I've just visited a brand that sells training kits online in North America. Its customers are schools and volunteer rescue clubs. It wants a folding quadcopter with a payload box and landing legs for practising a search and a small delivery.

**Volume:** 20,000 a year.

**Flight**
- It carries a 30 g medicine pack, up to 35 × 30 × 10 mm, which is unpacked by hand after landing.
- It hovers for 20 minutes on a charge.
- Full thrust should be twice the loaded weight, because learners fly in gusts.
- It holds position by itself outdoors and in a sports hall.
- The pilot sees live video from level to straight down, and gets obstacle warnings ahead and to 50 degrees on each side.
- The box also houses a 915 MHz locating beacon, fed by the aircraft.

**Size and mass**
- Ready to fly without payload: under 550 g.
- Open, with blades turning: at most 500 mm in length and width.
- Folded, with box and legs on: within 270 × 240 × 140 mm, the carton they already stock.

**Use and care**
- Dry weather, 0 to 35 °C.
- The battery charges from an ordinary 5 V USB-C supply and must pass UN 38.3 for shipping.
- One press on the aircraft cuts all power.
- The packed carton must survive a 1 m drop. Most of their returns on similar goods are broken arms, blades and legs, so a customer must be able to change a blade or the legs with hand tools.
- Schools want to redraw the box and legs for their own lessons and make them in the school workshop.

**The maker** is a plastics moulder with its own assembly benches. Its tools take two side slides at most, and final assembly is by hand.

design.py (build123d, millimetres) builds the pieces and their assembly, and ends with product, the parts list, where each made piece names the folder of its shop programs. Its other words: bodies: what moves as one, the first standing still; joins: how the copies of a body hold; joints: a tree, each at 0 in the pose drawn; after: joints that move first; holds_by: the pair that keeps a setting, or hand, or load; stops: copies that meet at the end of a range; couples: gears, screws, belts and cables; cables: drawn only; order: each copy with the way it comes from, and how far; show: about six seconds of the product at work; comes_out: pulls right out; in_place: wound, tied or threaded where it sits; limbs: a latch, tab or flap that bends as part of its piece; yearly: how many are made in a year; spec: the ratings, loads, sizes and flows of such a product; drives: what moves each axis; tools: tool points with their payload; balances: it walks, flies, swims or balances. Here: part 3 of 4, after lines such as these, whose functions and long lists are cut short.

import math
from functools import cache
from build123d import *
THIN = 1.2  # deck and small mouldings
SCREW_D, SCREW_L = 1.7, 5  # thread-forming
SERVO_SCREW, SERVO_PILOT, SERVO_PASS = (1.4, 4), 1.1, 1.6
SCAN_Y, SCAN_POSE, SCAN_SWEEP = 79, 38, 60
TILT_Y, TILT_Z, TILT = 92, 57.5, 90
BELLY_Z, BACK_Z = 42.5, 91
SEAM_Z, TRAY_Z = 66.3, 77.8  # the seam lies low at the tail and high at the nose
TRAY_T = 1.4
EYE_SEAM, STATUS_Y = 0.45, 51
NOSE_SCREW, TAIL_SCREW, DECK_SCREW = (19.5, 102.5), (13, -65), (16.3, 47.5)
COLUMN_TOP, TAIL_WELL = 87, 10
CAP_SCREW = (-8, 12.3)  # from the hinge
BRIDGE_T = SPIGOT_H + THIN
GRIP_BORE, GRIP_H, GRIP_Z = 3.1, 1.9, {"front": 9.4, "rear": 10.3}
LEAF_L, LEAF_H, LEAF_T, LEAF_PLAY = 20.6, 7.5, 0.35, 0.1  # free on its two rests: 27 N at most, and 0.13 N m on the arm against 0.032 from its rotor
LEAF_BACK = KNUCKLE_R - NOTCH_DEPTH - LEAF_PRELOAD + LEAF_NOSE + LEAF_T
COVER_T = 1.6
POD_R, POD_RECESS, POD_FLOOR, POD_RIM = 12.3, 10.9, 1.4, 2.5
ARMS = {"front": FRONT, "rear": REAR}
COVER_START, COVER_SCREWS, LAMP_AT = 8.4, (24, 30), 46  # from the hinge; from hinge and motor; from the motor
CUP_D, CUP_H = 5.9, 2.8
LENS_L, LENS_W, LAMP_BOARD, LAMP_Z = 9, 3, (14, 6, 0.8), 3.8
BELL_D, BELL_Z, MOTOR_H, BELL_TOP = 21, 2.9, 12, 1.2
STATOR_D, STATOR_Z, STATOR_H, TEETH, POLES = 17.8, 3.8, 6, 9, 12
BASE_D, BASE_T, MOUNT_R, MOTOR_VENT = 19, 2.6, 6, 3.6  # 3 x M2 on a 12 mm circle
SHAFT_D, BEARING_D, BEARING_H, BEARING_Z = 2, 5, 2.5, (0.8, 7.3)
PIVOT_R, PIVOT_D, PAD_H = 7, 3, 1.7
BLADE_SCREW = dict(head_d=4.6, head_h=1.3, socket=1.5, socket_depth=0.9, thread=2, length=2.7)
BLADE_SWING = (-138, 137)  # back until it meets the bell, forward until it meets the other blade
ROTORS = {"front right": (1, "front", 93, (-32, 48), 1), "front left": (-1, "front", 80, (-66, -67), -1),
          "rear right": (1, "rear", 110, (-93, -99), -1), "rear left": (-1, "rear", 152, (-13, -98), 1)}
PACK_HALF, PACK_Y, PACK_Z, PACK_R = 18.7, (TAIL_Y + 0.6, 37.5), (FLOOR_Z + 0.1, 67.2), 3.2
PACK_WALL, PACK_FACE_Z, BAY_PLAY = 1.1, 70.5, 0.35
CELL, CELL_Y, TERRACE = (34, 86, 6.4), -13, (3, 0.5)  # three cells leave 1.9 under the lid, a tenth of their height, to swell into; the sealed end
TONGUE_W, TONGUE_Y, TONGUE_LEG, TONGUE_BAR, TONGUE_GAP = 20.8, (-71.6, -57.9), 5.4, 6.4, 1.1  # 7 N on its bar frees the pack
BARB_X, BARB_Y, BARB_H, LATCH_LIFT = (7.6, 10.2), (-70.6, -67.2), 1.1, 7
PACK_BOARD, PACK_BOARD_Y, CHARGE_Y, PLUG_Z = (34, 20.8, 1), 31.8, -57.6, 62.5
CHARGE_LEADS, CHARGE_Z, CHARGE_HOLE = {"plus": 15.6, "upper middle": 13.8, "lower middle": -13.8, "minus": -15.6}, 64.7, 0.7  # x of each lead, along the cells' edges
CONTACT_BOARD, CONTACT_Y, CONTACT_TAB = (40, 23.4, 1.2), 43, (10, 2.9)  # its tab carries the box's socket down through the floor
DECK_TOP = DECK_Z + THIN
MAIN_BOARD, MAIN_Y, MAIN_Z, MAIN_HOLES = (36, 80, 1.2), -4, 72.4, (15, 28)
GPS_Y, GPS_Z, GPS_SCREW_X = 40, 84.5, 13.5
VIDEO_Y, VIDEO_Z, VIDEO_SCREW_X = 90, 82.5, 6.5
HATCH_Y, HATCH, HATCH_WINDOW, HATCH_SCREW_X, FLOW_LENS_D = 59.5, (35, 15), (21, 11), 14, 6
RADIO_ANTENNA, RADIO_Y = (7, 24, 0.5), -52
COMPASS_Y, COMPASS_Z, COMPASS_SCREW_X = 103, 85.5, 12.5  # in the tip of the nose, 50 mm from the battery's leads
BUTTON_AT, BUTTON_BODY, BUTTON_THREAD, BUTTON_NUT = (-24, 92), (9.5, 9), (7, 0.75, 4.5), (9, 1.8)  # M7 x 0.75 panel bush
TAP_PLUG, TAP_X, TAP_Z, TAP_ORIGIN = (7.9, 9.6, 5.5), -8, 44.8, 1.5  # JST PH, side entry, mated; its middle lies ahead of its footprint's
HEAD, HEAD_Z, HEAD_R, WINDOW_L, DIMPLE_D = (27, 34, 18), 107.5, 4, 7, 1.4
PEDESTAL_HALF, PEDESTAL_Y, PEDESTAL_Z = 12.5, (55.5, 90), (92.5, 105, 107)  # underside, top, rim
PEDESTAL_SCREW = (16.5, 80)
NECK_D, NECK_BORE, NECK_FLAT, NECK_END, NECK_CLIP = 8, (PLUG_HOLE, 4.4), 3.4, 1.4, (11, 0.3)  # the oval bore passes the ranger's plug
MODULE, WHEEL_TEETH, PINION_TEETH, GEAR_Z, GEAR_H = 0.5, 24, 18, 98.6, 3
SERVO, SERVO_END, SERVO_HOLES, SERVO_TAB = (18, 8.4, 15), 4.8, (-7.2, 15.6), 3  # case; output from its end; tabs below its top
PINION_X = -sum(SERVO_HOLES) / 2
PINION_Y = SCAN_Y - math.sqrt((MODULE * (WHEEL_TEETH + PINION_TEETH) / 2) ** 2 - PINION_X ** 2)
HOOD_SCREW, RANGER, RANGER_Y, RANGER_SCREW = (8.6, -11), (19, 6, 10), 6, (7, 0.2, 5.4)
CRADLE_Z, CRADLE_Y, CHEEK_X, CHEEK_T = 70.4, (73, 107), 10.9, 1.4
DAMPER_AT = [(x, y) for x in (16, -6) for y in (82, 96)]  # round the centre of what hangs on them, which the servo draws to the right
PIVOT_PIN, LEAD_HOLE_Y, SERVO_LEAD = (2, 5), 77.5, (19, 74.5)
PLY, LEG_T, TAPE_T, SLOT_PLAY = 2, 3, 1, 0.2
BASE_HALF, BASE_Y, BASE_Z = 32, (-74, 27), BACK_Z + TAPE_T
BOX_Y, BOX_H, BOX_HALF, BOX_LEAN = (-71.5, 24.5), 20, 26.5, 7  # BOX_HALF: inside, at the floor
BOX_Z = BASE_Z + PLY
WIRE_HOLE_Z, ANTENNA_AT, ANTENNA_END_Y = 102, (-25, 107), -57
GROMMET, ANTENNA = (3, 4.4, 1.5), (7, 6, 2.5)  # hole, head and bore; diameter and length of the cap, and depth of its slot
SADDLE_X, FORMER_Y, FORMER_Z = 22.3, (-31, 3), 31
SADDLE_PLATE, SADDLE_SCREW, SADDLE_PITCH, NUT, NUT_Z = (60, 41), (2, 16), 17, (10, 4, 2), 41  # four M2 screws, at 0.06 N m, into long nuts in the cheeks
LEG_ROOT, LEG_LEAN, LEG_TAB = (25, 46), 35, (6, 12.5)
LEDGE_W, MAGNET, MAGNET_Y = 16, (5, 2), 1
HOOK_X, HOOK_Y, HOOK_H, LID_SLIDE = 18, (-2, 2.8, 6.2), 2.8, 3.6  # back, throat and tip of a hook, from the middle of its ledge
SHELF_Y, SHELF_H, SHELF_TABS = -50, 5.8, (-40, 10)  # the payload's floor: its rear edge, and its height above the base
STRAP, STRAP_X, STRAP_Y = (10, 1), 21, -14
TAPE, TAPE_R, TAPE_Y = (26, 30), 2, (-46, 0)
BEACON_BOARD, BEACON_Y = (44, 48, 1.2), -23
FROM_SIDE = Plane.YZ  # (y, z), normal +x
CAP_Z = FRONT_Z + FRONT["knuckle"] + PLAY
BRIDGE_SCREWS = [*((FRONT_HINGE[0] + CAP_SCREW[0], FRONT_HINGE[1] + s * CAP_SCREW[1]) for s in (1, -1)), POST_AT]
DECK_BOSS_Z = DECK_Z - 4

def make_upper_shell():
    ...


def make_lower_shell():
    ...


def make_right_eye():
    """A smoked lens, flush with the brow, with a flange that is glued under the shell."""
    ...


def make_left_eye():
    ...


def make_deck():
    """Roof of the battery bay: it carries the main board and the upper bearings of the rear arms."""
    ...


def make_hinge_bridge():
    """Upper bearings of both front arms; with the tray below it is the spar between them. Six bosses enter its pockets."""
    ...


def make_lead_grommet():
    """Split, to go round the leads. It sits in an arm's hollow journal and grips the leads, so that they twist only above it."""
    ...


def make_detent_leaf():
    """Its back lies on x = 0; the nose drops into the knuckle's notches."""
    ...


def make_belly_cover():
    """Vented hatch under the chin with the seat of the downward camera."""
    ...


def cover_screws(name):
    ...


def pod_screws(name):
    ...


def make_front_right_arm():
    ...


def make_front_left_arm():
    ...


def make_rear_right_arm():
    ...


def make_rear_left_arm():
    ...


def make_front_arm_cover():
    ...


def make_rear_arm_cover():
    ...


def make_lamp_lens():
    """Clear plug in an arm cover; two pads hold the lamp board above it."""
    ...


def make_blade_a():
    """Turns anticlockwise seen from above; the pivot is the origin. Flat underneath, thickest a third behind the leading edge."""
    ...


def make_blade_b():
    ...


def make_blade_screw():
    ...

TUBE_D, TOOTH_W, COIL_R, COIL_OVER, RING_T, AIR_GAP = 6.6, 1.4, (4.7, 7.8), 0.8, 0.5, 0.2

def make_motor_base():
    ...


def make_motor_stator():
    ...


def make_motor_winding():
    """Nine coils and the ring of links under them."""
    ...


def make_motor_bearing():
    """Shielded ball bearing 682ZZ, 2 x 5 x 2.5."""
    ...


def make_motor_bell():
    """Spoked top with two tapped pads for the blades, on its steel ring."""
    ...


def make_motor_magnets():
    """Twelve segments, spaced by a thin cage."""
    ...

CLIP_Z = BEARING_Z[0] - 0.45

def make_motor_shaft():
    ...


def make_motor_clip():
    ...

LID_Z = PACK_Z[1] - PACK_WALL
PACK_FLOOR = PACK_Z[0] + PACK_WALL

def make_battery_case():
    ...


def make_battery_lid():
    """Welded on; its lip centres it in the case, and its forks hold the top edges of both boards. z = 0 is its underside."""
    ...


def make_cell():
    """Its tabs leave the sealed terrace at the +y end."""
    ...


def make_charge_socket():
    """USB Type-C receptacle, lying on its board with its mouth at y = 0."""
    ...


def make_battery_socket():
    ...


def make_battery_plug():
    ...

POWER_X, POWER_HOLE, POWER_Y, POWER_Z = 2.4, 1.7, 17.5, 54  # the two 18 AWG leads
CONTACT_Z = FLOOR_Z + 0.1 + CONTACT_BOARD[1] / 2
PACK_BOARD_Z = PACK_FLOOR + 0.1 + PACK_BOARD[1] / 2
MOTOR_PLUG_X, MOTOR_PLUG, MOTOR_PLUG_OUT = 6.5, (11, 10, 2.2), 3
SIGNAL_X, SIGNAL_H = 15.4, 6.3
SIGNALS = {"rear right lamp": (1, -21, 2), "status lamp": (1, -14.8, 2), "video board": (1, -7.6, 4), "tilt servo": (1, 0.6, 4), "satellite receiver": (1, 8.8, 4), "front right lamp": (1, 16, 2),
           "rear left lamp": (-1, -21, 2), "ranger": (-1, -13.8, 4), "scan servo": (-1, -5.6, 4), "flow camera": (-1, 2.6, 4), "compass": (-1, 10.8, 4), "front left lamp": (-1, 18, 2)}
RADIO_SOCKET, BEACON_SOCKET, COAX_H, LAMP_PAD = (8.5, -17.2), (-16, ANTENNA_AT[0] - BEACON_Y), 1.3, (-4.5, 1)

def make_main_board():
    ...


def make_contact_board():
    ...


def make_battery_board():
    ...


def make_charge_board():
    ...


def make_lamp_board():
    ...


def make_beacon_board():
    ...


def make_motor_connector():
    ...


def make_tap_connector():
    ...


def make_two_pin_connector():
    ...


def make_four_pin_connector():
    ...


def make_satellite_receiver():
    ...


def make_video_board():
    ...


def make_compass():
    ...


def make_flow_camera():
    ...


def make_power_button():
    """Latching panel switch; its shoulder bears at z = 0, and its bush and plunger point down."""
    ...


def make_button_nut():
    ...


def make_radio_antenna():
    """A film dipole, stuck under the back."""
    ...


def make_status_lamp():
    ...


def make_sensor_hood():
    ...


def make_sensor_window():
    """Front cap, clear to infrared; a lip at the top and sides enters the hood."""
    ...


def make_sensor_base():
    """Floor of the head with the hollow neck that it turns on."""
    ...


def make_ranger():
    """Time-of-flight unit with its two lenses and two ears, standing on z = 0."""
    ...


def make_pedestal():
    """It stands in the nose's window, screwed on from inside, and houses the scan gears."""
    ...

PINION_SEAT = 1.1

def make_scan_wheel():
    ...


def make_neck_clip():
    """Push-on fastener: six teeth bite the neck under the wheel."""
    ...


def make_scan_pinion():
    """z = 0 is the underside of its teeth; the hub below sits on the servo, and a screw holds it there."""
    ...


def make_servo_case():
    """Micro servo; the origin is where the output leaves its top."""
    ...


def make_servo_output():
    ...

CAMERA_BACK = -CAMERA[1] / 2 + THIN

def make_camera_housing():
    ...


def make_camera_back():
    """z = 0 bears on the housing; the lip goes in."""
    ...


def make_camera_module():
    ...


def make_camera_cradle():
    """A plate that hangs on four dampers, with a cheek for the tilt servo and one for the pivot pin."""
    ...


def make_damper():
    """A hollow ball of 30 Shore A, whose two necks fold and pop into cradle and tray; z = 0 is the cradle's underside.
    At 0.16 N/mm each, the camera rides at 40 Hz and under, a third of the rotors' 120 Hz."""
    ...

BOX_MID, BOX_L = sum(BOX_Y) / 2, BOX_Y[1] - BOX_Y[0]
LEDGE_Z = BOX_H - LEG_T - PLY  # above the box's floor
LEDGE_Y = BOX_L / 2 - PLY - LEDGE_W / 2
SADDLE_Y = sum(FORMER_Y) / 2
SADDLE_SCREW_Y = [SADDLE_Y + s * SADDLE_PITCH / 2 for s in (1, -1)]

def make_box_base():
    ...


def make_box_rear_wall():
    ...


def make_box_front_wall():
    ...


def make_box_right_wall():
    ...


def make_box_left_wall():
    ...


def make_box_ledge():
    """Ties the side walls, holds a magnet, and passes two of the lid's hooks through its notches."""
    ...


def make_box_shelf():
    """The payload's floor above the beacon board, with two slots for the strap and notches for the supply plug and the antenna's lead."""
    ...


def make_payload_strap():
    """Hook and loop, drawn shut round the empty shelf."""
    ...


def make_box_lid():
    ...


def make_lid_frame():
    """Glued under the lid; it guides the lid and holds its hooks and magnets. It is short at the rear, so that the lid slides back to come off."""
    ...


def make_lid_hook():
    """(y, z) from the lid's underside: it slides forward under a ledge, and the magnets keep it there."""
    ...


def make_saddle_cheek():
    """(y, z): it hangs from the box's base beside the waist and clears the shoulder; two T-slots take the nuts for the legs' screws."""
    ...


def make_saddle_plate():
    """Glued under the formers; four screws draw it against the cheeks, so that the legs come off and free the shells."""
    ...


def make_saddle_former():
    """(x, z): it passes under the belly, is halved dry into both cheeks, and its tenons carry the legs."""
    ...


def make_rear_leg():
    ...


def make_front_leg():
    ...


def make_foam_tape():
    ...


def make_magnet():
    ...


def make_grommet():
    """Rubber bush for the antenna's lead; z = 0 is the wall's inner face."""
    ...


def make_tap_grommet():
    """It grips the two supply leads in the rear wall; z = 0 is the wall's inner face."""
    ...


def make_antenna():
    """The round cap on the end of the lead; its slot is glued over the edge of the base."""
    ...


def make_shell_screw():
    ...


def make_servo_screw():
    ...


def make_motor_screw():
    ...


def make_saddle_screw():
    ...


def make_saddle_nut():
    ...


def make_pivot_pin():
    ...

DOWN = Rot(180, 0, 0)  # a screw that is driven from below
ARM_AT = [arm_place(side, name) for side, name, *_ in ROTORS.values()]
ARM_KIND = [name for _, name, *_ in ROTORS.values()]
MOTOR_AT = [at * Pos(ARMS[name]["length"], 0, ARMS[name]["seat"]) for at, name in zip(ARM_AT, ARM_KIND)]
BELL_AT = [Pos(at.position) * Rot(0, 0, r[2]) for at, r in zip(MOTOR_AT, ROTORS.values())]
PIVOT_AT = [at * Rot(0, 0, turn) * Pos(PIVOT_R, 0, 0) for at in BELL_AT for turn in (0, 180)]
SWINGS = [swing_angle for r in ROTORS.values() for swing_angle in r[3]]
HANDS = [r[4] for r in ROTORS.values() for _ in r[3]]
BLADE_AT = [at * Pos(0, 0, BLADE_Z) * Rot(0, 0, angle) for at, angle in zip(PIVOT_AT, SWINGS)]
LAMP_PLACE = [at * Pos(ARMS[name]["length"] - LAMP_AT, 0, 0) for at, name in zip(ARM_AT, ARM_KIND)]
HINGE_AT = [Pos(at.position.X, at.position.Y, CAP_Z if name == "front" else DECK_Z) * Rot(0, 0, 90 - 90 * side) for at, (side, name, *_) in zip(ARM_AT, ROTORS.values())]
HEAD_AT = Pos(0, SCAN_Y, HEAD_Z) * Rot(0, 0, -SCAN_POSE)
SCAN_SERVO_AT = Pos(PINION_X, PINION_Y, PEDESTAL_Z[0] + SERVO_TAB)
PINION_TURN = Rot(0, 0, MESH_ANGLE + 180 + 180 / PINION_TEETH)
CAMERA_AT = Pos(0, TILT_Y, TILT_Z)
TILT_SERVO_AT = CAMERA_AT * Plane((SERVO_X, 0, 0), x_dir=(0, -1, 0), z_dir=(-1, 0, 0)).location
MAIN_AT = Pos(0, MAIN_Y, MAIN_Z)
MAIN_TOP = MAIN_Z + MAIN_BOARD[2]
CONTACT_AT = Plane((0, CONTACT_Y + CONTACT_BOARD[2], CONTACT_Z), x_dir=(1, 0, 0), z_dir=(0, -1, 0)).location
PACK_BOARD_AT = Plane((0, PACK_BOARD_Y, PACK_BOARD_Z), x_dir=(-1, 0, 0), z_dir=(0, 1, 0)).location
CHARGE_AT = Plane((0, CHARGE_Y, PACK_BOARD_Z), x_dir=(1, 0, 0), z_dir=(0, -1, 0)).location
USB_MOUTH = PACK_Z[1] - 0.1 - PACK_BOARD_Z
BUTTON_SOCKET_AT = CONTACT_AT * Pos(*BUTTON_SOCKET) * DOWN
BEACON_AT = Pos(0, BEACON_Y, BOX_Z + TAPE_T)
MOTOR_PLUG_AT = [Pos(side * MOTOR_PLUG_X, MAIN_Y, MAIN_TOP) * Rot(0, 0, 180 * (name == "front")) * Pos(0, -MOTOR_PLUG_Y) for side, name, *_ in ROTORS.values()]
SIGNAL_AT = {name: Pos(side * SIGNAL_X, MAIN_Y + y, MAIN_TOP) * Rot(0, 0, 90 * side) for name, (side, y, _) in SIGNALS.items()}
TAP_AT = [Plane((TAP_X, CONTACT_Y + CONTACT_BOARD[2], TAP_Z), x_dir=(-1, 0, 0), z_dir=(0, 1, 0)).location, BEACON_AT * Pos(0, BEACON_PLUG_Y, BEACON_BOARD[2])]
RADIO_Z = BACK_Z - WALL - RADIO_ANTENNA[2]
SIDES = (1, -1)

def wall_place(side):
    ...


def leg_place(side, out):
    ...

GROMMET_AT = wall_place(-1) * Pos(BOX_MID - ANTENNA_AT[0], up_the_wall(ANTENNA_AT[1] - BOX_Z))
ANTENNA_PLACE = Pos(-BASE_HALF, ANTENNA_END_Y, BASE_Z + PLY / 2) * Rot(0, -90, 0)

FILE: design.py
SHELL_SCREWS = {  # where the head bears
    "arm covers": [at * Pos(x, 0, CUP_H - THIN) * DOWN for at, name in zip(ARM_AT, ARM_KIND) for x in cover_screws(name)],
    "feet": [at * Pos(*p, COVER_T - THIN) * DOWN for at, name in zip(ARM_AT, ARM_KIND) for p in pod_screws(name)],
    "hinges": [*(Pos(s * x, y, CAP_Z + BRIDGE_T) for s in SIDES for x, y in BRIDGE_SCREWS), *(at * Pos(CAP_SCREW[0], s * CAP_SCREW[1], THIN) for at in HINGE_AT[2:] for s in SIDES)],
    "deck": [Pos(s * DECK_SCREW[0], DECK_SCREW[1], DECK_BOSS_Z - THIN) * DOWN for s in SIDES],
    "main board": [MAIN_AT * Pos(s * MAIN_HOLES[0], t * MAIN_HOLES[1], MAIN_BOARD[2]) for s in SIDES for t in SIDES],
    "video board": [Pos(s * VIDEO_SCREW_X, VIDEO_Y, VIDEO_Z + 1) for s in SIDES],
    "compass": [Pos(s * COMPASS_SCREW_X, COMPASS_Y, COMPASS_Z + 1) for s in SIDES],
    "belly cover": [Pos(s * HATCH_SCREW_X, HATCH_Y, BELLY_Z - THIN) * DOWN for s in SIDES],
    "receiver": [Pos(s * GPS_SCREW_X, GPS_Y, GPS_Z) * DOWN for s in SIDES],
    "pedestal": [Pos(s * PEDESTAL_SCREW[0], PEDESTAL_SCREW[1], PEDESTAL_Z[0]) * DOWN for s in SIDES],
    "shells": [Pos(s * x, y, top - THIN) * DOWN for x, y, top in ((*NOSE_SCREW, COLUMN_TOP), (*TAIL_SCREW, DECK_TOP + TAIL_WELL)) for s in SIDES],
    "ranger": [HEAD_AT * Pos(s * RANGER_SCREW[0], RANGER_SCREW[1], RANGER_SCREW[2] + 1) for s in SIDES],
    "hood": [HEAD_AT * Pos(s * HOOD_SCREW[0], HOOD_SCREW[1], CUP_H - THIN) * DOWN for s in SIDES]}
SERVO_SCREWS = [*(at * Pos(x, 0, -SERVO_TAB - 1) * DOWN for at in (SCAN_SERVO_AT, TILT_SERVO_AT) for x in SERVO_HOLES), Pos(PINION_X, PINION_Y, GEAR_Z + PINION_SEAT)]
SADDLE_AT = [Pos(s * (SADDLE_X + PLY / 2), y) for s in SIDES for y in SADDLE_SCREW_Y]
HOOK_AT = [Pos(s * HOOK_X - PLY / 2, BOX_MID + t * LEDGE_Y, BOX_Z + BOX_H) * FROM_SIDE.location for s in SIDES for t in SIDES]

if __name__ == "__main__":
    front_cover, rear_cover, lens, lamp, leaf = make_front_arm_cover(), make_rear_arm_cover(), make_lamp_lens(), make_lamp_board(), make_detent_leaf()
    motor_base, stator, winding, bearing = make_motor_base(), make_motor_stator(), make_motor_winding(), make_motor_bearing()
    bell, magnets, shaft, clip = make_motor_bell(), make_motor_magnets(), make_motor_shaft(), make_motor_clip()
    blade_a, blade_b, blade_screw, motor_screw, shell_screw, servo_screw = make_blade_a(), make_blade_b(), make_blade_screw(), make_motor_screw(), make_shell_screw(), make_servo_screw()
    motor_plug, tap_plug, two_pin, four_pin = make_motor_connector(), make_tap_connector(), make_two_pin_connector(), make_four_pin_connector()
    servo_case, servo_output, damper, cell, tape, magnet = make_servo_case(), make_servo_output(), make_damper(), make_cell(), make_foam_tape(), make_magnet()
    grip, ledge, cheek, former, front_leg, rear_leg = make_lead_grommet(), make_box_ledge(), make_saddle_cheek(), make_saddle_former(), make_front_leg(), make_rear_leg()
    saddle_screw, saddle_nut, hook = make_saddle_screw(), make_saddle_nut(), make_lid_hook()
    assembly = Compound(children=[
        Pos() * make_lower_shell(),  # Lower shell-1
        Pos() * make_upper_shell(),  # Upper shell-1
        Pos() * make_right_eye(),  # Right eye-1
        Pos() * make_left_eye(),  # Left eye-1
        Pos() * make_deck(),  # Deck-1
        Pos(0, HATCH_Y, BELLY_Z) * make_belly_cover(),  # Belly cover-1
        Pos(0, 0, CAP_Z) * make_hinge_bridge(),  # Hinge bridge-1
        *[at * Pos(-LEAF_BACK, 0, -LEAF_H - 0.3) * leaf for at in HINGE_AT],  # Detent leaf
        *[at * Pos(0, 0, GRIP_Z[name]) * grip for at, name in zip(ARM_AT, ARM_KIND)],  # Lead grommet
        ARM_AT[0] * make_front_right_arm(),  # Front right arm-1
        ARM_AT[1] * make_front_left_arm(),  # Front left arm-1
        ARM_AT[2] * make_rear_right_arm(),  # Rear right arm-1
        ARM_AT[3] * make_rear_left_arm(),  # Rear left arm-1
        *[at * front_cover for at in ARM_AT[:2]],  # Front arm cover
        *[at * rear_cover for at in ARM_AT[2:]],  # Rear arm cover
        *[at * lens for at in LAMP_PLACE],  # Lamp lens
        *[at * Pos(0, 0, LAMP_Z + LAMP_BOARD[2]) * DOWN * lamp for at in LAMP_PLACE],  # Lamp board
        *[at * motor_base for at in MOTOR_AT],  # Motor base
        *[at * stator for at in MOTOR_AT],  # Motor stator
        *[at * winding for at in MOTOR_AT],  # Motor winding
        *[at * Pos(0, 0, z) * bearing for at in MOTOR_AT for z in BEARING_Z],  # Motor bearing
        *[at * bell for at in BELL_AT],  # Motor bell
        *[at * magnets for at in BELL_AT],  # Motor magnets
        *[at * shaft for at in BELL_AT],  # Motor shaft
        *[at * Pos(0, 0, CLIP_Z) * clip for at in BELL_AT],  # Motor clip
        *[at * Rot(0, 0, turn) * Pos(MOUNT_R, 0, -POD_FLOOR) * DOWN * motor_screw for at in MOTOR_AT for turn in (0, 120, 240)],  # Motor screw
        *[at * blade_a for at, hand in zip(BLADE_AT, HANDS) if hand > 0],  # Blade A
        *[at * blade_b for at, hand in zip(BLADE_AT, HANDS) if hand < 0],  # Blade B
        *[at * Pos(0, 0, MOTOR_H + PAD_H) * blade_screw for at in PIVOT_AT],  # Blade screw
        Pos() * make_battery_case(),  # Battery case-1
        Pos(0, 0, LID_Z) * make_battery_lid(),  # Battery lid-1
        *[Pos(0, CELL_Y, PACK_FLOOR + k * CELL[2]) * cell for k in range(3)],  # Cell
        PACK_BOARD_AT * make_battery_board(),  # Battery board-1
        PACK_BOARD_AT * Pos(0, PLUG_Z - PACK_BOARD_Z, PACK_BOARD[2]) * make_battery_socket(),  # Battery socket-1
        CHARGE_AT * make_charge_board(),  # Charge board-1
        CHARGE_AT * Pos(0, USB_MOUTH, PACK_BOARD[2]) * make_charge_socket(),  # Charge socket-1
        CONTACT_AT * make_contact_board(),  # Contact board-1
        CONTACT_AT * Pos(0, PLUG_Z - CONTACT_Z, CONTACT_BOARD[2]) * make_battery_plug(),  # Battery plug-1
        MAIN_AT * make_main_board(),  # Main board-1
        *[at * motor_plug for at in MOTOR_PLUG_AT],  # Motor connector
        *[at * two_pin for at in [*(at for name, at in SIGNAL_AT.items() if SIGNALS[name][2] == 2), BUTTON_SOCKET_AT]],  # Two pin connector
        *[at * four_pin for name, at in SIGNAL_AT.items() if SIGNALS[name][2] == 4],  # Four pin connector
        *[at * tap_plug for at in TAP_AT],  # Tap connector
        Pos(0, GPS_Y, GPS_Z) * make_satellite_receiver(),  # Satellite receiver-1
        Pos(0, VIDEO_Y, VIDEO_Z) * make_video_board(),  # Video board-1
        Pos(0, HATCH_Y, BELLY_Z) * make_flow_camera(),  # Flow camera-1
        Pos(0, COMPASS_Y, COMPASS_Z) * make_compass(),  # Compass-1
        Pos(*BUTTON_AT, TRAY_Z) * make_power_button(),  # Power button-1
        Pos(*BUTTON_AT, TRAY_Z - TRAY_T - BUTTON_NUT[1]) * make_button_nut(),  # Button nut-1
        Pos(0, STATUS_Y, 94.3) * make_status_lamp(),  # Status lamp-1
        Pos(0, RADIO_Y, RADIO_Z) * make_radio_antenna(),  # Radio antenna-1
        Pos() * make_pedestal(),  # Pedestal-1
        HEAD_AT * make_sensor_base(),  # Sensor base-1
        HEAD_AT * make_sensor_hood(),  # Sensor hood-1

        HEAD_AT * make_sensor_window(),  # Sensor window-1
        HEAD_AT * Pos(0, 0, THIN) * make_ranger(),  # Laser ranger-1
        HEAD_AT * Pos(0, 0, GEAR_Z - HEAD_Z) * make_scan_wheel(),  # Scan wheel-1
        HEAD_AT * Pos(0, 0, GEAR_Z - HEAD_Z - NECK_CLIP[1]) * make_neck_clip(),  # Neck clip-1
        Pos(PINION_X, PINION_Y, GEAR_Z) * PINION_TURN * make_scan_pinion(),  # Scan pinion-1
        *[at * servo_case for at in (SCAN_SERVO_AT, TILT_SERVO_AT)],  # Servo case
        *[at * servo_output for at in (SCAN_SERVO_AT * PINION_TURN, TILT_SERVO_AT)],  # Servo output
        CAMERA_AT * make_camera_cradle(),  # Camera cradle-1
        CAMERA_AT * make_camera_housing(),  # Camera housing-1
        CAMERA_AT * Pos(0, CAMERA_BACK) * Rot(-90, 0, 0) * make_camera_back(),  # Camera back-1
        CAMERA_AT * make_camera_module(),  # Camera module-1
        CAMERA_AT * Pos(-CHEEK_X - CHEEK_T - 0.3) * Rot(0, 90, 0) * make_pivot_pin(),  # Pivot pin-1
        *[Pos(x, y, CRADLE_Z) * damper for x, y in DAMPER_AT],  # Damper
        *[at * shell_screw for places in SHELL_SCREWS.values() for at in places],  # Shell screw
        *[at * servo_screw for at in SERVO_SCREWS],  # Servo screw
        Pos(0, 0, BASE_Z) * make_box_base(),  # Box base-1
        Pos(0, BOX_Y[0] + PLY, BOX_Z) * Rot(90, 0, 0) * make_box_rear_wall(),  # Box rear wall-1
        Pos(0, BOX_Y[1], BOX_Z) * Rot(90, 0, 0) * make_box_front_wall(),  # Box front wall-1
        wall_place(1) * make_box_right_wall(),  # Box right wall-1
        wall_place(-1) * make_box_left_wall(),  # Box left wall-1
        *[Pos(0, BOX_MID + s * LEDGE_Y, BOX_Z + LEDGE_Z) * ledge for s in SIDES],  # Box ledge
        Pos(0, 0, BOX_Z + SHELF_H) * make_box_shelf(),  # Box shelf-1
        Pos(0, STRAP_Y, BOX_Z + SHELF_H) * make_payload_strap(),  # Payload strap-1
        Pos(0, BOX_MID, BOX_Z + BOX_H) * make_box_lid(),  # Box lid-1
        Pos(0, BOX_MID, BOX_Z + BOX_H - LEG_T) * make_lid_frame(),  # Lid frame-1
        *[at * hook for at in HOOK_AT],  # Lid hook
        *[Pos(0, BOX_MID + s * LEDGE_Y + MAGNET_Y, BOX_Z + LEDGE_Z + z) * magnet for z in (0, PLY) for s in SIDES],  # Magnet
        BEACON_AT * make_beacon_board(),  # Beacon board-1
        GROMMET_AT * make_grommet(),  # Grommet-1
        Pos(0, BOX_Y[0] + PLY, WIRE_HOLE_Z) * Rot(90, 0, 0) * make_tap_grommet(),  # Tap grommet-1
        ANTENNA_PLACE * make_antenna(),  # Antenna-1
        *[Pos(0, y, z) * tape for y, z in (*((y, BACK_Z) for y in TAPE_Y), (BEACON_Y, BOX_Z))],  # Foam tape
        *[FROM_SIDE.offset(x).location * cheek for x in (SADDLE_X, -SADDLE_X - PLY)],  # Saddle cheek
        *[Pos(0, y + LEG_T / 2) * Rot(90, 0, 0) * former for y in FORMER_Y],  # Saddle former
        Pos(0, SADDLE_Y, FORMER_Z - PLY) * make_saddle_plate(),  # Saddle plate-1
        *[at * Pos(0, 0, FORMER_Z - PLY) * DOWN * saddle_screw for at in SADDLE_AT],  # Saddle screw
        *[at * Pos(0, 0, NUT_Z) * saddle_nut for at in SADDLE_AT],  # Saddle nut
        *[leg_place(s, 0) * rear_leg for s in SIDES],  # Rear leg
        *[leg_place(s, LEG_T) * front_leg for s in SIDES],  # Front leg
    ])


# ================================================================ cables
def at_point(place, x=0.0, y=0.0, z=0.0):
    return tuple((place * Pos(x, y, z)).position)


def lead(d, finish, stops, radius=None, aside=(0, 0)):
    """A wire through (body, point) stops; its corners are rounded, to three diameters or to a point's fourth value. aside: its place in a bundle."""
    bodies, points = [b for b, _ in stops], [Vector(*p[:3]) for _, p in stops]
    radii = [p[3] if len(p) > 3 else radius or 3.2 * d for _, p in stops[1:]]
    runs = [b - a for a, b in zip(points, points[1:])]
    ways = [r.normalized() for r in runs]
    need = [0, *(r * math.tan(math.radians(a.get_angle(b)) / 2) for r, a, b in zip(radii, ways, ways[1:])), 0]
    room = [min(1, 0.98 * r.length / max(a + b, 0.01)) for r, a, b in zip(runs, need, need[1:])]
    shift = Plane((0, 0, 0), z_dir=ways[0]).from_local_coords((*aside, 0))
    through = [(bodies[0], points[0] + shift, ways[0])]
    for k, (before, after) in enumerate(zip(ways, ways[1:]), 1):
        reach = need[k] * min(room[k - 1], room[k])
        through.append((bodies[k], points[k] - before * reach + shift, before))
        shift -= (before + after) * (shift.dot(after) / (1 + before.dot(after)))
        through.append((bodies[k], points[k] + after * reach + shift, after))
    through.append((bodies[-1], points[-1] + shift, ways[-1]))
    kept = [t for t, last in zip(through, [None, *through]) if last is None or (t[1] - last[1]).length > 0.05]
    return {"d": d, "finish": finish, "through": [[b, [round(v, 2) for v in p], [round(v, 3) for v in w]] for b, p, w in kept]}


def bundle(cores, stops, pads=()):
    """Two to four thin wires side by side: supply, return, and signals; each may start at a pad of its own."""
    radius = CORE / 2 / math.sin(math.pi / cores)
    return [lead(CORE, f"{colour} rubber", [*pads[k:k + 1], *stops], 3.2 * WIRE, (radius * math.cos(2 * math.pi * k / cores), radius * math.sin(2 * math.pi * k / cores)))
            for k, colour in enumerate(("red", "black", "white", "yellow")[:cores])]


def on(body, *points):
    return [(body, p) for p in points]


WIRE, CORE, LOOM_Z, SLACK_Z = 1.1, 0.55, 83.6, 87.4  # 24 and 32 AWG; the heights at which the cords cross the main board, and at which their slack lies


def to_socket(name):
    x, y, z = SIGNAL_AT[name].position
    return [(x, y, LOOM_Z), (x, y, z + SIGNAL_H)]


def arm_leads(k):
    """Three phases and the lamp's cord: along the channel, up the hollow journal, and to their sockets.
    Red, yellow and black go to phases A, B and C of an anticlockwise rotor, and to C, B and A of a clockwise one."""
    rotor, (side, name, *_, hand) = list(ROTORS.items())[k]
    arm, at, body, leads = ARMS[name], ARM_AT[k], f"{rotor} arm", []
    length, under = arm["length"], arm["seat"] - POD_FLOOR - 1.6
    pads = on(body, *[at_point(LAMP_PLACE[k], LAMP_PAD[0], -s * LAMP_PAD[1], LAMP_Z + LAMP_BOARD[2] + WIRE / 2) for s in SIDES])
    for phase, across, layer, finish in ((-1, -1, 0, "red rubber"), (0, -1, 1, "yellow rubber"), (1, 1, 1, "black rubber"), (None, 1, 0, None)):
        y, z, x = 2.75 * across, 5.2 + 1.15 * layer, 1.3 * layer - 0.65
        if phase is None:
            start = [(length - LAMP_AT - 9, 0, z), (length - LAMP_AT - 16, y, z)]
        else:
            start = [(length - 7, 1.25 * phase, arm["seat"] + STATOR_Z - COIL_OVER + 0.1), (length - 7, 1.25 * phase, under), (length - 13.5, 1.25 * phase, under), (length - 25, y, z)]
        inside = [at_point(at, *p) for p in (*start, (18, y, z), (9, 0.65 * across, z), (x, 0.65 * across, z))]
        hx, hy, _ = inside[-1]
        top = (CAP_Z + 5.8 if name == "front" else DECK_TOP + 1.5) + 1.2 * layer
        outside = [(hx, hy, top), (side * 19.5, hy, top)]
        if phase is None:
            outside += [(side * 17.5, 45, 80), (side * 17.5, 24, 80)] if name == "front" else [(side * SIGNAL_X, -45, LOOM_Z)]
            outside += to_socket(f"{rotor} lamp")
        else:
            end = Vector(*at_point(MOTOR_PLUG_AT[k], 2 * phase * hand, -MOTOR_PLUG[1] / 2, MOTOR_PLUG[2] / 2))
            outside += [(end.X, end.Y + 10 if name == "front" else hy, end.Z), tuple(end)]
        stops = on(body, *inside) + on("frame", *outside)
        leads += [lead(WIRE, finish, stops)] if finish else bundle(2, stops, pads)
    return leads


def cord(name, cores, *stops):
    """A signal cord from its socket on the main board."""
    return bundle(cores, on("frame", *to_socket(name)[::-1]) + [s if isinstance(s[0], str) else ("frame", s) for s in stops])


def slack_cord(name, cores, back, x, *stops):
    """A cord to the upper shell: a loop back to y = back lets the shell be held 60 mm up while its plug goes in."""
    sx, sy, sz = SIGNAL_AT[name].position
    return bundle(cores, on("frame", (sx, sy, sz + SIGNAL_H), (sx, sy, SLACK_Z), (sx, back, SLACK_Z), (x, back, SLACK_Z), (x, 12, SLACK_Z)) + [s if isinstance(s[0], str) else ("frame", s) for s in stops])


def cell_tab(x, z):
    """It is welded to the board on the bench, and folds up over the terrace."""
    return lead(0.2, "tin", on("battery", (x, CELL_END, z), (x, CELL_END + 0.8, z), (x, CELL_END + 0.8, z + 1.4), (x, CELL_END - 2.2, z + 1.4), (x, CELL_END - 2.2, z + 3),
                               (x, PACK_BOARD_Y - 0.1, z + 3), (x, PACK_BOARD_Y - 0.1, z)))


def tap_lead(side, finish, loop):
    """From the box's board, out through its rear wall, round the tail and under the belly to the contact board; pin 1 (side -1, plus) to pin 1."""
    x, y, z = at_point(TAP_AT[1], side, -TAP_PLUG[1] / 2, TAP_PLUG[2] / 2)
    end = at_point(TAP_AT[0], side, -TAP_PLUG[1] / 2, TAP_PLUG[2] / 2)
    low, bend = BELLY_Z - 2.6, end[2] - 6.6
    return lead(1.8, finish, on("frame", (x, y, z), (x, y - 6, z), (x, BOX_Y[0] + 8, WIRE_HOLE_Z), *loop, (end[0], -42, low), (end[0], 14, low), (end[0], 32, bend), (end[0], end[1], bend), end), 6 if side < 0 else 6.5)


CELL_END, CELL_Z = CELL_Y + CELL[1] / 2, [PACK_FLOOR + (k + 0.5) * CELL[2] for k in range(3)]
CELL_TAB_X = 10
# Rails:  VBAT 11.1 V (3 cells, 2.4 Ah, 36 A in bursts), 6.3 A in hover and 24 A at peak: 30 A fuse and protection in the pack, blade plug, main switch on the contact board, two 18 AWG leads, main board.
#         5 V 2 A from the main board's step-down converter; 3.3 V 0.15 A for controller, gyro, barometer and radio straight from VBAT, so that a short on 5 V leaves them running.
#         3.3 V 0.3 A in the box from the tap with its 1 A fuse.  Charging: 5 V 3 A at the pack's USB-C socket, out of the aircraft; 12.6 V 1 A, balanced, by four 26 AWG leads.
# Motors: each has its own sensorless controller and three half bridges on the main board (12 A), a shunt that limits it to 6.3 A, a locking 6.5 A plug and three 24 AWG wires.
# Servos (scan, tilt): 5 V and one pulse line each.  Laser ranger: 5 V and an I2C bus of its own.  Compass: 5 V and the gyro's auxiliary bus.
# Flow camera, satellite receiver, video board: 5 V and a serial pair each.  Camera: fed and read by the video board.
# Lamps: 5 V, switched by one transistor behind a resettable fuse.  No brakes, encoders or fans.
# Power and stop button: it latches, and drives the gates of the main switch, which starts softly and cuts VBAT from the drives and all else.
# The battery leads are soldered to both boards on the bench, and lie in the deck's open notch. The box's leads are pushed aside to change the pack.
CABLES = [
    *[c for k in range(4) for c in arm_leads(k)],
    *[lead(1.8, finish, on("frame", (x, CONTACT_Y + CONTACT_BOARD[2], POWER_Z), (x, 50.3, POWER_Z), (x, 50.3, 79.6), (x, MAIN_Y + POWER_Y, 79.6), (x, MAIN_Y + POWER_Y, MAIN_TOP)))
      for x, finish in ((POWER_X, "red rubber"), (-POWER_X, "black rubber"))],
    *[cell_tab(s * CELL_TAB_X, z) for z in CELL_Z for s in SIDES],
    *[lead(0.9, f"{colour} rubber", on("battery", (x, PACK_BOARD_Y, CHARGE_Z), (x, CHARGE_Y, CHARGE_Z))) for x, colour in zip(CHARGE_LEADS.values(), ("red", "yellow", "white", "black"))],
    *slack_cord("satellite receiver", 4, -15, 8, (8, 24, GPS_Z + 0.5), (8, GPS_Y - 10, GPS_Z + 0.5)),
    *cord("tilt servo", 3, (19.2, 4, LOOM_Z), (19.2, 40, 82), (*SERVO_LEAD, 82), (*SERVO_LEAD, TILT_Z), (SERVO_LEAD[0], TILT_Y + SERVO_END - SERVO[0], TILT_Z)),
    *cord("video board", 4, (13, -4, LOOM_Z), (13, 18, 81.5), (12.5, 30, 78.5), (12.5, 72, 79.5), (11, 78, VIDEO_Z + 0.5), (11, VIDEO_Y - 8, VIDEO_Z + 0.5)),
    *slack_cord("status lamp", 2, -30, 4, (2, 26, 82.5), (0, STATUS_Y + 1.5, 82.5), (0, STATUS_Y + 1.5, 94.3)),
    *cord("flow camera", 4, (-6, 4, LOOM_Z), (-6, 18, LOOM_Z), (-5.5, 28, 79), (-5.5, 47, 79), (-3, HATCH_Y + 2, 77), (-3, HATCH_Y + 2, BELLY_Z + 5)),
    *cord("compass", 4, (-11, 14, LOOM_Z), (-9.5, 28, 80.6), (-10, 56, 80.6), (-11.5, 66, 80.6), (-11.5, 96, 80.6), (-5, COMPASS_Y, 80.6), (-5, COMPASS_Y, COMPASS_Z)),
    *slack_cord("scan servo", 3, -22, -8, (-17, 26, 84), (-19.2, 40, 82), (-17, PINION_Y, 83), (PINION_X - SERVO_END, PINION_Y, 83)),
    *slack_cord("ranger", 4, -28, -4, (-13, 24, 81), (-13, 32, 78.5), (-15.5, 72, 79.5), (-15.5, 72, 91), (-11, 77, 91), (0, SCAN_Y, 91),
                ("head", at_point(HEAD_AT, 0, -0.7, 7)), ("head", at_point(HEAD_AT, 0, RANGER_Y - RANGER[1] / 2, 7))),
    *bundle(2, on("frame", (*BUTTON_AT, TRAY_Z + BUTTON_BODY[1]), (*BUTTON_AT, 91), (-16.5, BUTTON_AT[1], 91), (-16.5, BUTTON_AT[1], 79.3), (-18.3, 78, 79.3), (-18.3, 64, 79.3),
                  at_point(BUTTON_SOCKET_AT, z=SIGNAL_H + 7), at_point(BUTTON_SOCKET_AT, z=SIGNAL_H))),
    *bundle(4, on("camera", at_point(CAMERA_AT, 0, -2), at_point(CAMERA_AT, 0, -8), (0, LEAD_HOLE_Y, TILT_Z - 1))
         + on("frame", (0, LEAD_HOLE_Y, VIDEO_Z + 0.5), (0, VIDEO_Y - 8, VIDEO_Z + 0.5))),
    lead(WIRE, "grey rubber", on("frame", at_point(MAIN_AT, *RADIO_SOCKET, MAIN_BOARD[2] + COAX_H), at_point(MAIN_AT, *RADIO_SOCKET, 10),
                                 (7.5, -66, 82.4), (-7.5, -66, 82.4), (-7.5, -42, 82.4), (0, -42, 82.4), (0, RADIO_Y, 82.4), (0, RADIO_Y, RADIO_Z))),  # coaxial, with a loop of slack
    tap_lead(-1, "#d8232f rubber", [(-1, -78.5, WIRE_HOLE_Z), (-17, -81.5, 39.9)]),
    tap_lead(1, "#e8bfa4 rubber", [(1, -77.5, WIRE_HOLE_Z), (8.5, -80.5, 94, 20), (12.3, -84, 80, 45), (10.7, -84.5, 62, 60), (5.7, -84, 46.5, 25), (-4, -82.5, 38.2, 17), (-17, -78.5, 37.8)]),
    lead(1.4, "black rubber", on("frame", at_point(BEACON_AT, *BEACON_SOCKET, BEACON_BOARD[2] + COAX_H), (-22.6, ANTENNA_AT[0], 97.5), at_point(GROMMET_AT, 0, 0, -5.5),
                                 at_point(GROMMET_AT, 0, 0, 8.4), (-35.5, -40, 96), (-BASE_HALF - ANTENNA[1] / 2, ANTENNA_END_Y + ANTENNA[0] / 2, BASE_Z + PLY / 2)))]


# ================================================================ the product
def copies(name, *numbers):
    return [f"{name}-{n}" for n in numbers]


def first(name, count):
    return copies(name, *range(1, count + 1))


def screws(what, part=slice(None)):
    names = list(SHELL_SCREWS)
    start = 1 + sum(len(SHELL_SCREWS[n]) for n in names[:names.index(what)])
    return copies("Shell screw", *range(start, start + len(SHELL_SCREWS[what])))[part]


def put(what, way, travel):
    return {"put": [what] if isinstance(what, str) else what, "from": [round(v, 4) for v in way], "travel": travel}


def group(name, start, *steps):
    return {"group": name, "steps": [{"put": [start] if isinstance(start, str) else start}, *steps]}


def made(name, material, finish, **more):
    return {name: {"folder": name.lower().replace(" ", "_"), "material": material, "finish": finish, **more}}


def bought(name, what, finish, grams, **more):
    return {name: {"bought": what, "finish": finish, "grams": grams, **more}}


def tapped(x, y, z0, z1):
    return {"male": False, "d": 2, "pitch": 0.4, "from": [x, y, z0], "to": [x, y, z1]}


UP, BELOW, AHEAD, BEHIND, RIGHT, LEFT = (0, 0, 1), (0, 0, -1), (0, 1, 0), (0, -1, 0), (1, 0, 0), (-1, 0, 0)
GREY, BLACK, SMOKE, YELLOW = "#353a41 plastic", "#1d1e20 plastic", "#5b5044 plastic", "#d9c653 paint"
MOTOR = "brushless outrunner motor 1806, 1700 rpm/V, 11.1 V 6 A"  # for short bursts; in hover it takes 3.1 A and sheds 4 W into the wash of the blades
SERVO_NAME, BLADE_PLUG = "micro servo 5 V 0.04 N m, 180 degrees", "blade battery connector 4 pole 30 A"
NAMES = list(ROTORS)
ARM_COPY = [f"{n.capitalize()} arm-1" for n in NAMES]
COVER_COPY = [*first("Front arm cover", 2), *first("Rear arm cover", 2)]
BLADE_COPY = [f"Blade {'A' if hand > 0 else 'B'}-{HANDS[:k + 1].count(hand)}" for k, hand in enumerate(HANDS)]
BLADE_JOINT = [f"{n} blade {k}" for n in NAMES for k in (1, 2)]
FIXED = [[*(f"Motor {p}-{k}" for p in ("base", "stator", "winding")), *copies("Motor bearing", 2 * k - 1, 2 * k)] for k in range(1, 5)]
TURNING = [[f"Motor {p}-{k}" for p in ("bell", "magnets", "shaft", "clip")] for k in range(1, 5)]
MOTOR_SCREWS = [copies("Motor screw", 3 * k + 1, 3 * k + 2, 3 * k + 3) for k in range(4)]
COVER_FASTENERS = [screws("arm covers", slice(2 * k, 2 * k + 2)) + screws("feet", slice(2 * k, 2 * k + 2)) for k in range(4)]
FOLD = [side * ARMS[name]["turn"] for side, name, *_ in ROTORS.values()]
STRAIGHT = {joint: -angle for joint, angle in zip(BLADE_JOINT, SWINGS)}
CONNECTORS = [*first("Motor connector", 4), *first("Two pin connector", 5), *first("Four pin connector", 7)]
LEGS = [*first("Rear leg", 2), *first("Front leg", 2)]
LEG_WAY = [(s * math.cos(math.radians(LEG_LEAN)), 0, math.sin(math.radians(LEG_LEAN))) for s in SIDES]
WALL_WAY = [(s * math.cos(math.radians(BOX_LEAN)), 0, -math.sin(math.radians(BOX_LEAN))) for s in SIDES]
HEAD_WAY = (math.sin(math.radians(SCAN_POSE)), math.cos(math.radians(SCAN_POSE)), 0)


def parked(k, turns=0):
    """Bell along its arm, and both blades swung to the side that lies outward when the arm is folded."""
    side, name, heading, _, hand = ROTORS[NAMES[k]]
    out = -math.copysign(65, FOLD[k])
    return {f"{NAMES[k]} rotor": round(90 - side * (90 - ARMS[name]["angle"]) - heading + 360 * turns * hand, 1),
            BLADE_JOINT[2 * k]: out - SWINGS[2 * k], BLADE_JOINT[2 * k + 1]: -out - SWINGS[2 * k + 1]}


def spun(turns):
    return {f"{n} rotor": 360 * turns * r[4] for n, r in ROTORS.items()}


def arm_steps(k):
    return [group(f"{NAMES[k]} cover", COVER_COPY[k], put(f"Lamp lens-{k + 1}", UP, 10), put(f"Lamp board-{k + 1}", UP, 10)),
            group(NAMES[k], ARM_COPY[k], put(FIXED[k] + TURNING[k], UP, 20), put(MOTOR_SCREWS[k], BELOW, 15), put(f"Lead grommet-{k + 1}", UP, 8),
                  put(f"@{NAMES[k]} cover", BELOW, 15), put(COVER_FASTENERS[k], BELOW, 12))]


product = {
    "name": "Rescue quadcopter with payload box",
    "yearly": 20000,
    "pieces": {
        **made("Lower shell", "ABS", GREY), **made("Upper shell", "ABS", GREY), **made("Deck", "ABS", BLACK), **made("Belly cover", "ABS", GREY),
        **made("Right eye", "PC", "#4a4a44 plastic"), **made("Left eye", "PC", "#4a4a44 plastic"),
        **made("Hinge bridge", "acetal (POM)", BLACK), **made("Detent leaf", "stainless spring steel 301", "stainless steel", flexible=True),
        **made("Front right arm", "ABS", GREY), **made("Front left arm", "ABS", GREY), **made("Rear right arm", "ABS", GREY), **made("Rear left arm", "ABS", GREY),
        **made("Front arm cover", "ABS", GREY), **made("Rear arm cover", "ABS", GREY), **made("Lamp lens", "PC", "clear"),
        **made("Blade A", "PA6", SMOKE), **made("Blade B", "PA6", SMOKE),
        **made("Blade screw", "cold-heading steel C10C", "blackened steel", threads=[{"male": True, "d": 2, "pitch": 0.4, "from": [0, 0, -0.4], "to": [0, 0, -BLADE_SCREW["length"]]}]),
        **made("Battery case", "ABS V0", "#26282a plastic"), **made("Battery lid", "ABS V0", "#26282a plastic"),
        **made("Pedestal", "ABS", GREY), **made("Sensor base", "ABS", GREY), **made("Sensor hood", "ABS", GREY), **made("Sensor window", "PC", "#2a2e33 plastic"),
        **made("Scan wheel", "acetal (POM)", "white plastic"), **made("Scan pinion", "PA6", "white plastic"),
        **made("Camera cradle", "ABS", BLACK), **made("Camera housing", "ABS", GREY), **made("Camera back", "ABS", GREY), **made("Damper", "silicone", "black rubber"),
        **made("Main board", "FR4", BLACK), **made("Contact board", "FR4", "green plastic"), **made("Battery board", "FR4", "green plastic"),
        **made("Charge board", "FR4", "green plastic"), **made("Lamp board", "FR4", "white plastic"), **made("Beacon board", "FR4", "green plastic"),
        **{k: v for n in ("Box base", "Box rear wall", "Box front wall", "Box right wall", "Box left wall", "Box ledge", "Box shelf", "Box lid", "Lid frame", "Lid hook",
                           "Saddle cheek", "Saddle former", "Saddle plate", "Rear leg", "Front leg")
           for k, v in made(n, "plywood", YELLOW).items()},
        **made("Foam tape", "foam", "grey foam"),
        **bought("Motor base", MOTOR, "black paint", 2.0, threads=[tapped(*at_point(Rot(0, 0, a), MOUNT_R)[:2], 0, BASE_T) for a in (0, 120, 240)]),
        **bought("Motor stator", MOTOR, "blackened steel", 4.9), **bought("Motor winding", MOTOR, "copper", 2.9), **bought("Motor bearing", MOTOR, "stainless steel", 0.2),
        **bought("Motor bell", MOTOR, "nickel", 3.0, threads=[tapped(s * PIVOT_R, 0, MOTOR_H + PAD_H - 0.5, MOTOR_H - BELL_TOP) for s in SIDES]),
        **bought("Motor magnets", MOTOR, "nickel", 2.3), **bought("Motor shaft", MOTOR, "stainless steel", 0.3), **bought("Motor clip", MOTOR, "blackened steel", 0.03),
        **bought("Cell", "lithium polymer pouch cell 3.7 V 2400 mAh 10C, 15C in bursts", "aluminium", 40),
        **bought("Battery socket", BLADE_PLUG + ", socket", BLACK, 1), **bought("Battery plug", BLADE_PLUG + ", plug", BLACK, 1.3),
        # each header is soldered to its board and its plug comes off; the two are drawn as one piece
        **bought("Motor connector", "Molex Pico-Lock 2.0 header with plug, 6.5 A", "white plastic", 0.4), **bought("Tap connector", "JST PH 2 pin header with plug, 2 A", "white plastic", 0.4),
        **bought("Two pin connector", "JST SH 2 pin header with plug, 1 A", "white plastic", 0.1), **bought("Four pin connector", "JST SH 4 pin header with plug, 1 A", "white plastic", 0.15),
        **bought("Satellite receiver", "GNSS module with 18 mm patch, 5 V 0.2 W", "#c9a98a plastic", 8), **bought("Video board", "Wi-Fi video module 5 V 1.2 W", "blue plastic", 3),
        **bought("Flow camera", "optical flow sensor module 5 V 0.1 W", BLACK, 1), **bought("Camera module", "camera module 1080p 5 V 0.4 W", BLACK, 2.5),
        **bought("Laser ranger", "laser time-of-flight ranging module 5 V 0.3 W", BLACK, 3), **bought("Compass", "three-axis compass module 5 V 0.02 W", "blue plastic", 0.6),
        **bought("Charge socket", "USB Type-C receptacle, 6 pins, 3 A", "stainless steel", 0.6), **bought("Payload strap", "hook and loop strap 10 x 160", "black fabric", 0.8, material="fabric"),
        **bought("Power button", "latching panel push button M7, 30 V 0.1 A", BLACK, 1.6, threads=[{"male": True, "d": BUTTON_THREAD[0], "pitch": BUTTON_THREAD[1], "from": [0, 0, 0], "to": [0, 0, -BUTTON_THREAD[2]]}]),
        **bought("Button nut", "thin panel nut M7 x 0.75", "nickel", 0.4, material="brass", threads=[{"male": False, "d": BUTTON_THREAD[0], "pitch": BUTTON_THREAD[1], "from": [0, 0, 0], "to": [0, 0, BUTTON_NUT[1]]}]),
        **bought("Status lamp", "rectangular amber LED 2 x 5, 2 V 10 mA", "#d9791c plastic", 0.1),
        **bought("Servo case", SERVO_NAME, "#27408b plastic", 3.4), **bought("Servo output", SERVO_NAME, "white plastic", 0.1),
        **bought("Antenna", "915 MHz button antenna on a coaxial lead", "black rubber", 1), **bought("Grommet", "rubber grommet for a 3 mm hole", "black rubber", 0.05, material="rubber"),
        **bought("Lead grommet", "split silicone cable grommet 5 x 3", "black rubber", 0.03, material="silicone"), **bought("Radio antenna", "2.4 GHz film antenna on a coaxial lead", "copper", 0.3),
        **bought("Tap grommet", "silicone grommet for two 1.8 mm leads", "white rubber", 0.08, material="silicone"),
        **bought("Neck clip", "push-on retaining clip for an 8 mm shaft", "blackened steel", 0.1, material="spring steel", flexible=True),
        "Shell screw": {"bought": f"TAPPING {SCREW_D}x{SCREW_L}", "finish": "blackened steel"}, "Servo screw": {"bought": "TAPPING {}x{}".format(*SERVO_SCREW), "finish": "blackened steel"},
        # blade, motor and saddle screws have a thread-locking patch, which isn't drawn
        "Saddle screw": {"bought": "ISO7045 M{}x{}".format(*SADDLE_SCREW), "finish": "blackened steel"},
        **bought("Saddle nut", "rectangular slot nut M2, 10 x 4 x 2", "zinc steel", 0.55, material="steel", threads=[tapped(0, 0, 0, NUT[2])]),
        "Motor screw": {"bought": "ISO7045 M2x4", "finish": "blackened steel"}, "Pivot pin": {"bought": "ISO2338 2x5"}, "Magnet": {"bought": "MAGNET 5x2"}},
    "bodies": {
        "frame": ["Lower shell-1"],
        **{f"{n} arm": [ARM_COPY[k], COVER_COPY[k], f"Lamp lens-{k + 1}", f"Lamp board-{k + 1}", f"Lead grommet-{k + 1}", *FIXED[k], *MOTOR_SCREWS[k], *COVER_FASTENERS[k]] for k, n in enumerate(NAMES)},
        **{f"{n} rotor": [*TURNING[k], *copies("Blade screw", 2 * k + 1, 2 * k + 2)] for k, n in enumerate(NAMES)},
        **{joint: [copy] for joint, copy in zip(BLADE_JOINT, BLADE_COPY)},
        "battery": ["Battery case-1", "Battery lid-1", "Cell-1", "Cell-2", "Cell-3", "Battery board-1", "Battery socket-1", "Charge board-1", "Charge socket-1"],
        "head": ["Sensor base-1", "Sensor hood-1", "Sensor window-1", "Laser ranger-1", "Scan wheel-1", "Neck clip-1", *screws("ranger"), *screws("hood")],
        "scan pinion": ["Scan pinion-1", "Servo output-1", "Servo screw-5"],
        "camera": ["Camera housing-1", "Camera back-1", "Camera module-1", "Pivot pin-1", "Servo output-2"]},
    "joins": [
        *[[c, "Upper shell-1", "glue"] for c in ("Right eye-1", "Left eye-1", "Status lamp-1", "Radio antenna-1")],
        *[[f"Lead grommet-{k + 1}", ARM_COPY[k], "press"] for k in range(4)],
        *[[f"Lamp lens-{k + 1}", c, "glue"] for k in range(4) for c in (COVER_COPY[k], f"Lamp board-{k + 1}")],
        ["Battery lid-1", "Battery case-1", "weld"],  # by ultrasound; the bead that melts isn't drawn
        ["Cell-1", "Battery case-1", "glue"], ["Cell-2", "Cell-1", "glue"], ["Cell-3", "Cell-2", "glue"],  # adhesive tape
        ["Battery socket-1", "Battery board-1", "solder"], ["Battery plug-1", "Contact board-1", "solder"], ["Tap connector-1", "Contact board-1", "solder"], ["Tap connector-2", "Beacon board-1", "solder"],
        *[[c, "Main board-1", "solder"] for c in CONNECTORS], ["Two pin connector-6", "Contact board-1", "solder"], ["Charge socket-1", "Charge board-1", "solder"],
        ["Flow camera-1", "Belly cover-1", "glue"],
        ["Sensor window-1", "Sensor hood-1", "glue"], ["Neck clip-1", "Sensor base-1", "clamp"],
        ["Camera module-1", "Camera housing-1", "glue"], ["Camera back-1", "Camera housing-1", "glue"], ["Pivot pin-1", "Camera housing-1", "glue"],
        ["Servo output-2", "Camera housing-1", "press"],  # pushed onto the splines, and shut in by the far cheek
        *[[f"Foam tape-{k}", c, "glue"] for k in (1, 2) for c in ("Upper shell-1", "Box base-1")], ["Foam tape-3", "Box base-1", "glue"], ["Foam tape-3", "Beacon board-1", "glue"],
        *[[end, c, "glue"] for end in ("Box rear wall-1", "Box front wall-1") for c in ("Box base-1", "Box right wall-1", "Box left wall-1")],
        ["Box ledge-1", "Box front wall-1", "glue"], ["Box ledge-2", "Box rear wall-1", "glue"], ["Lid frame-1", "Box lid-1", "glue"],
        *[["Box shelf-1", c, "glue"] for c in ("Box front wall-1", "Box right wall-1", "Box left wall-1")], ["Payload strap-1", "Box shelf-1", "tie"],
        *[[h, c, "glue"] for h in first("Lid hook", 4) for c in ("Box lid-1", "Lid frame-1")],
        *[j for k in (1, 2) for j in ([f"Magnet-{k}", f"Box ledge-{k}", "glue"], [f"Magnet-{k + 2}", "Lid frame-1", "glue"], [f"Magnet-{k}", f"Magnet-{k + 2}", "magnet"])],
        ["Antenna-1", "Box base-1", "glue"],
        *[[c, "Box base-1", "glue"] for c in first("Saddle cheek", 2)], *[[c, "Saddle plate-1", "glue"] for c in first("Saddle former", 2)],
        *[[leg_copy, c, "glue"] for leg_copy in LEGS for c in first("Saddle former", 2)], *[[f"Front leg-{k}", f"Rear leg-{k}", "glue"] for k in (1, 2)]],
    "joints": [
        *[{"name": f"{n} fold", "type": "hinge", "on": "frame", "moves": f"{n} arm", "at": at_point(ARM_AT[k], z=5), "axis": UP, "range": sorted([0, FOLD[k]]),
           "after": parked(k), "holds_by": [f"Detent leaf-{k + 1}", ARM_COPY[k]]} for k, n in enumerate(NAMES)],
        *[{"name": f"{n} rotor", "type": "hinge", "on": f"{n} arm", "moves": f"{n} rotor", "at": at_point(MOTOR_AT[k], z=5), "axis": UP} for k, n in enumerate(NAMES)],
        *[{"name": joint, "type": "hinge", "on": f"{NAMES[k // 2]} rotor", "moves": joint, "at": at_point(BLADE_AT[k]), "axis": UP,  # free: rotation pulls it straight
           "range": sorted(HANDS[k] * end - SWINGS[k] for end in BLADE_SWING), "after": {BLADE_JOINT[k ^ 1]: -SWINGS[k ^ 1]}} for k, joint in enumerate(BLADE_JOINT)],
        {"name": "scan", "type": "hinge", "on": "frame", "moves": "head", "at": [0, SCAN_Y, PEDESTAL_Z[1]], "axis": UP, "range": [SCAN_POSE - SCAN_SWEEP, SCAN_POSE + SCAN_SWEEP]},
        {"name": "scan pinion", "type": "hinge", "on": "frame", "moves": "scan pinion", "at": at_point(SCAN_SERVO_AT, z=-1), "axis": UP},
        {"name": "tilt", "type": "hinge", "on": "frame", "moves": "camera", "at": at_point(CAMERA_AT), "axis": RIGHT, "range": [-TILT, 0]},
        {"name": "battery", "type": "slide", "on": "frame", "moves": "battery", "at": [0, CELL_Y, 55], "axis": BEHIND, "range": [0, 115], "comes_out": True,
         "after": {"latch": LATCH_LIFT}}],
    "limbs": [{"name": "latch", "of": "Battery case-1", "box": [[-TONGUE_W / 2 - 0.5, TONGUE_Y[0] - 0.5, BELLY_Z - 2], [TONGUE_W / 2 + 0.5, TONGUE_Y[1], PACK_FLOOR + 0.3]],
               "at": [0, TONGUE_Y[1], PACK_Z[0] + PACK_WALL / 2], "axis": LEFT, "range": [0, LATCH_LIFT]}],
    "stops": [*[{"joint": f"{n} fold", "at": angle, "between": [ARM_COPY[k], "Lower shell-1"]} for k, n in enumerate(NAMES) for angle in (0, FOLD[k])],
              {"joint": "battery", "at": 0, "between": ["Battery case-1", "Deck-1"]}],
    "couples": [{"follows": "scan pinion", "drive": "scan", "ratio": -WHEEL_TEETH / PINION_TEETH, "between": ["Scan pinion-1", "Scan wheel-1"]}],
    # 1700 rpm/V is 5.6 mN m an ampere above 0.3 A: hover with the payload takes 0.0155 N m at 7300 rpm. The peak, 2.6 N of thrust a rotor at 6 A,
    # needs 6.2 V of back EMF, 2.6 V in winding, bridge and shunt, and 1.6 V in pack and main switch: 10.4 V
    "drives": [*[{"joint": f"{n} rotor", "by": [f"Motor stator-{k + 1}", f"Motor magnets-{k + 1}"], "rated": 0.017, "peak": 0.032, "speed": 63000} for k, n in enumerate(NAMES)],
               {"joint": "scan", "by": ["Servo case-1", "Servo output-1"], "rated": 0.02, "peak": 0.048, "speed": 400},
               {"joint": "tilt", "by": ["Servo case-2", "Servo output-2"], "rated": 0.016, "peak": 0.04, "speed": 550}],

    "tools": [{"on": "Box shelf-1", "at": [0, STRAP_Y, BOX_Z + (SHELF_H + PLY + BOX_H) / 2], "payload_kg": 0.03}],
    "balances": True,
    "cables": CABLES,
    "order": [
        *[step for k in range(4) for step in arm_steps(k)],
        group("camera", "Camera housing-1", put("Camera module-1", BEHIND, 20), put("Camera back-1", BEHIND, 10)),
        group("gimbal", "Camera cradle-1", put("@camera", BELOW, 25), put("Pivot pin-1", LEFT, 10), put(["Servo case-2", "Servo output-2"], RIGHT, 15),
              put(copies("Servo screw", 3, 4), RIGHT, 20), put(first("Damper", 4), UP, 12)),
        group("contacts", "Contact board-1", put("Battery plug-1", BEHIND, 10), put(["Tap connector-1", "Two pin connector-6"], AHEAD, 10)),
        group("controller", "Main board-1", put(CONNECTORS, UP, 10)),
        group("hatch", "Belly cover-1", put("Flow camera-1", UP, 10)),
        group("head", "Sensor base-1", put("Laser ranger-1", UP, 15), put(screws("ranger"), UP, 15), put("Sensor hood-1", UP, 20), put(screws("hood"), BELOW, 15), put("Sensor window-1", HEAD_WAY, 12)),
        group("scan drive", ["Servo case-1", "Servo output-1"], put("Scan pinion-1", UP, 10), put("Servo screw-5", UP, 10)),
        group("top", "Upper shell-1", put(["Right eye-1", "Left eye-1", "Status lamp-1", "Radio antenna-1"], BELOW, 35), put("Pedestal-1", BELOW, 45), put(screws("pedestal"), BELOW, 30),
              put("@head", UP, 15), put("Scan wheel-1", BELOW, 35), put("Neck clip-1", BELOW, 35), put("@scan drive", BELOW, 35), put(copies("Servo screw", 1, 2), BELOW, 30),
              put("Satellite receiver-1", BELOW, 25), put(screws("receiver"), BELOW, 25)),
        group("protection", "Battery board-1", put("Battery socket-1", AHEAD, 10)),
        group("charger", "Charge board-1", put("Charge socket-1", BEHIND, 10)),
        group("cells", "Cell-1", put("Cell-2", UP, 10), put("Cell-3", UP, 10)),
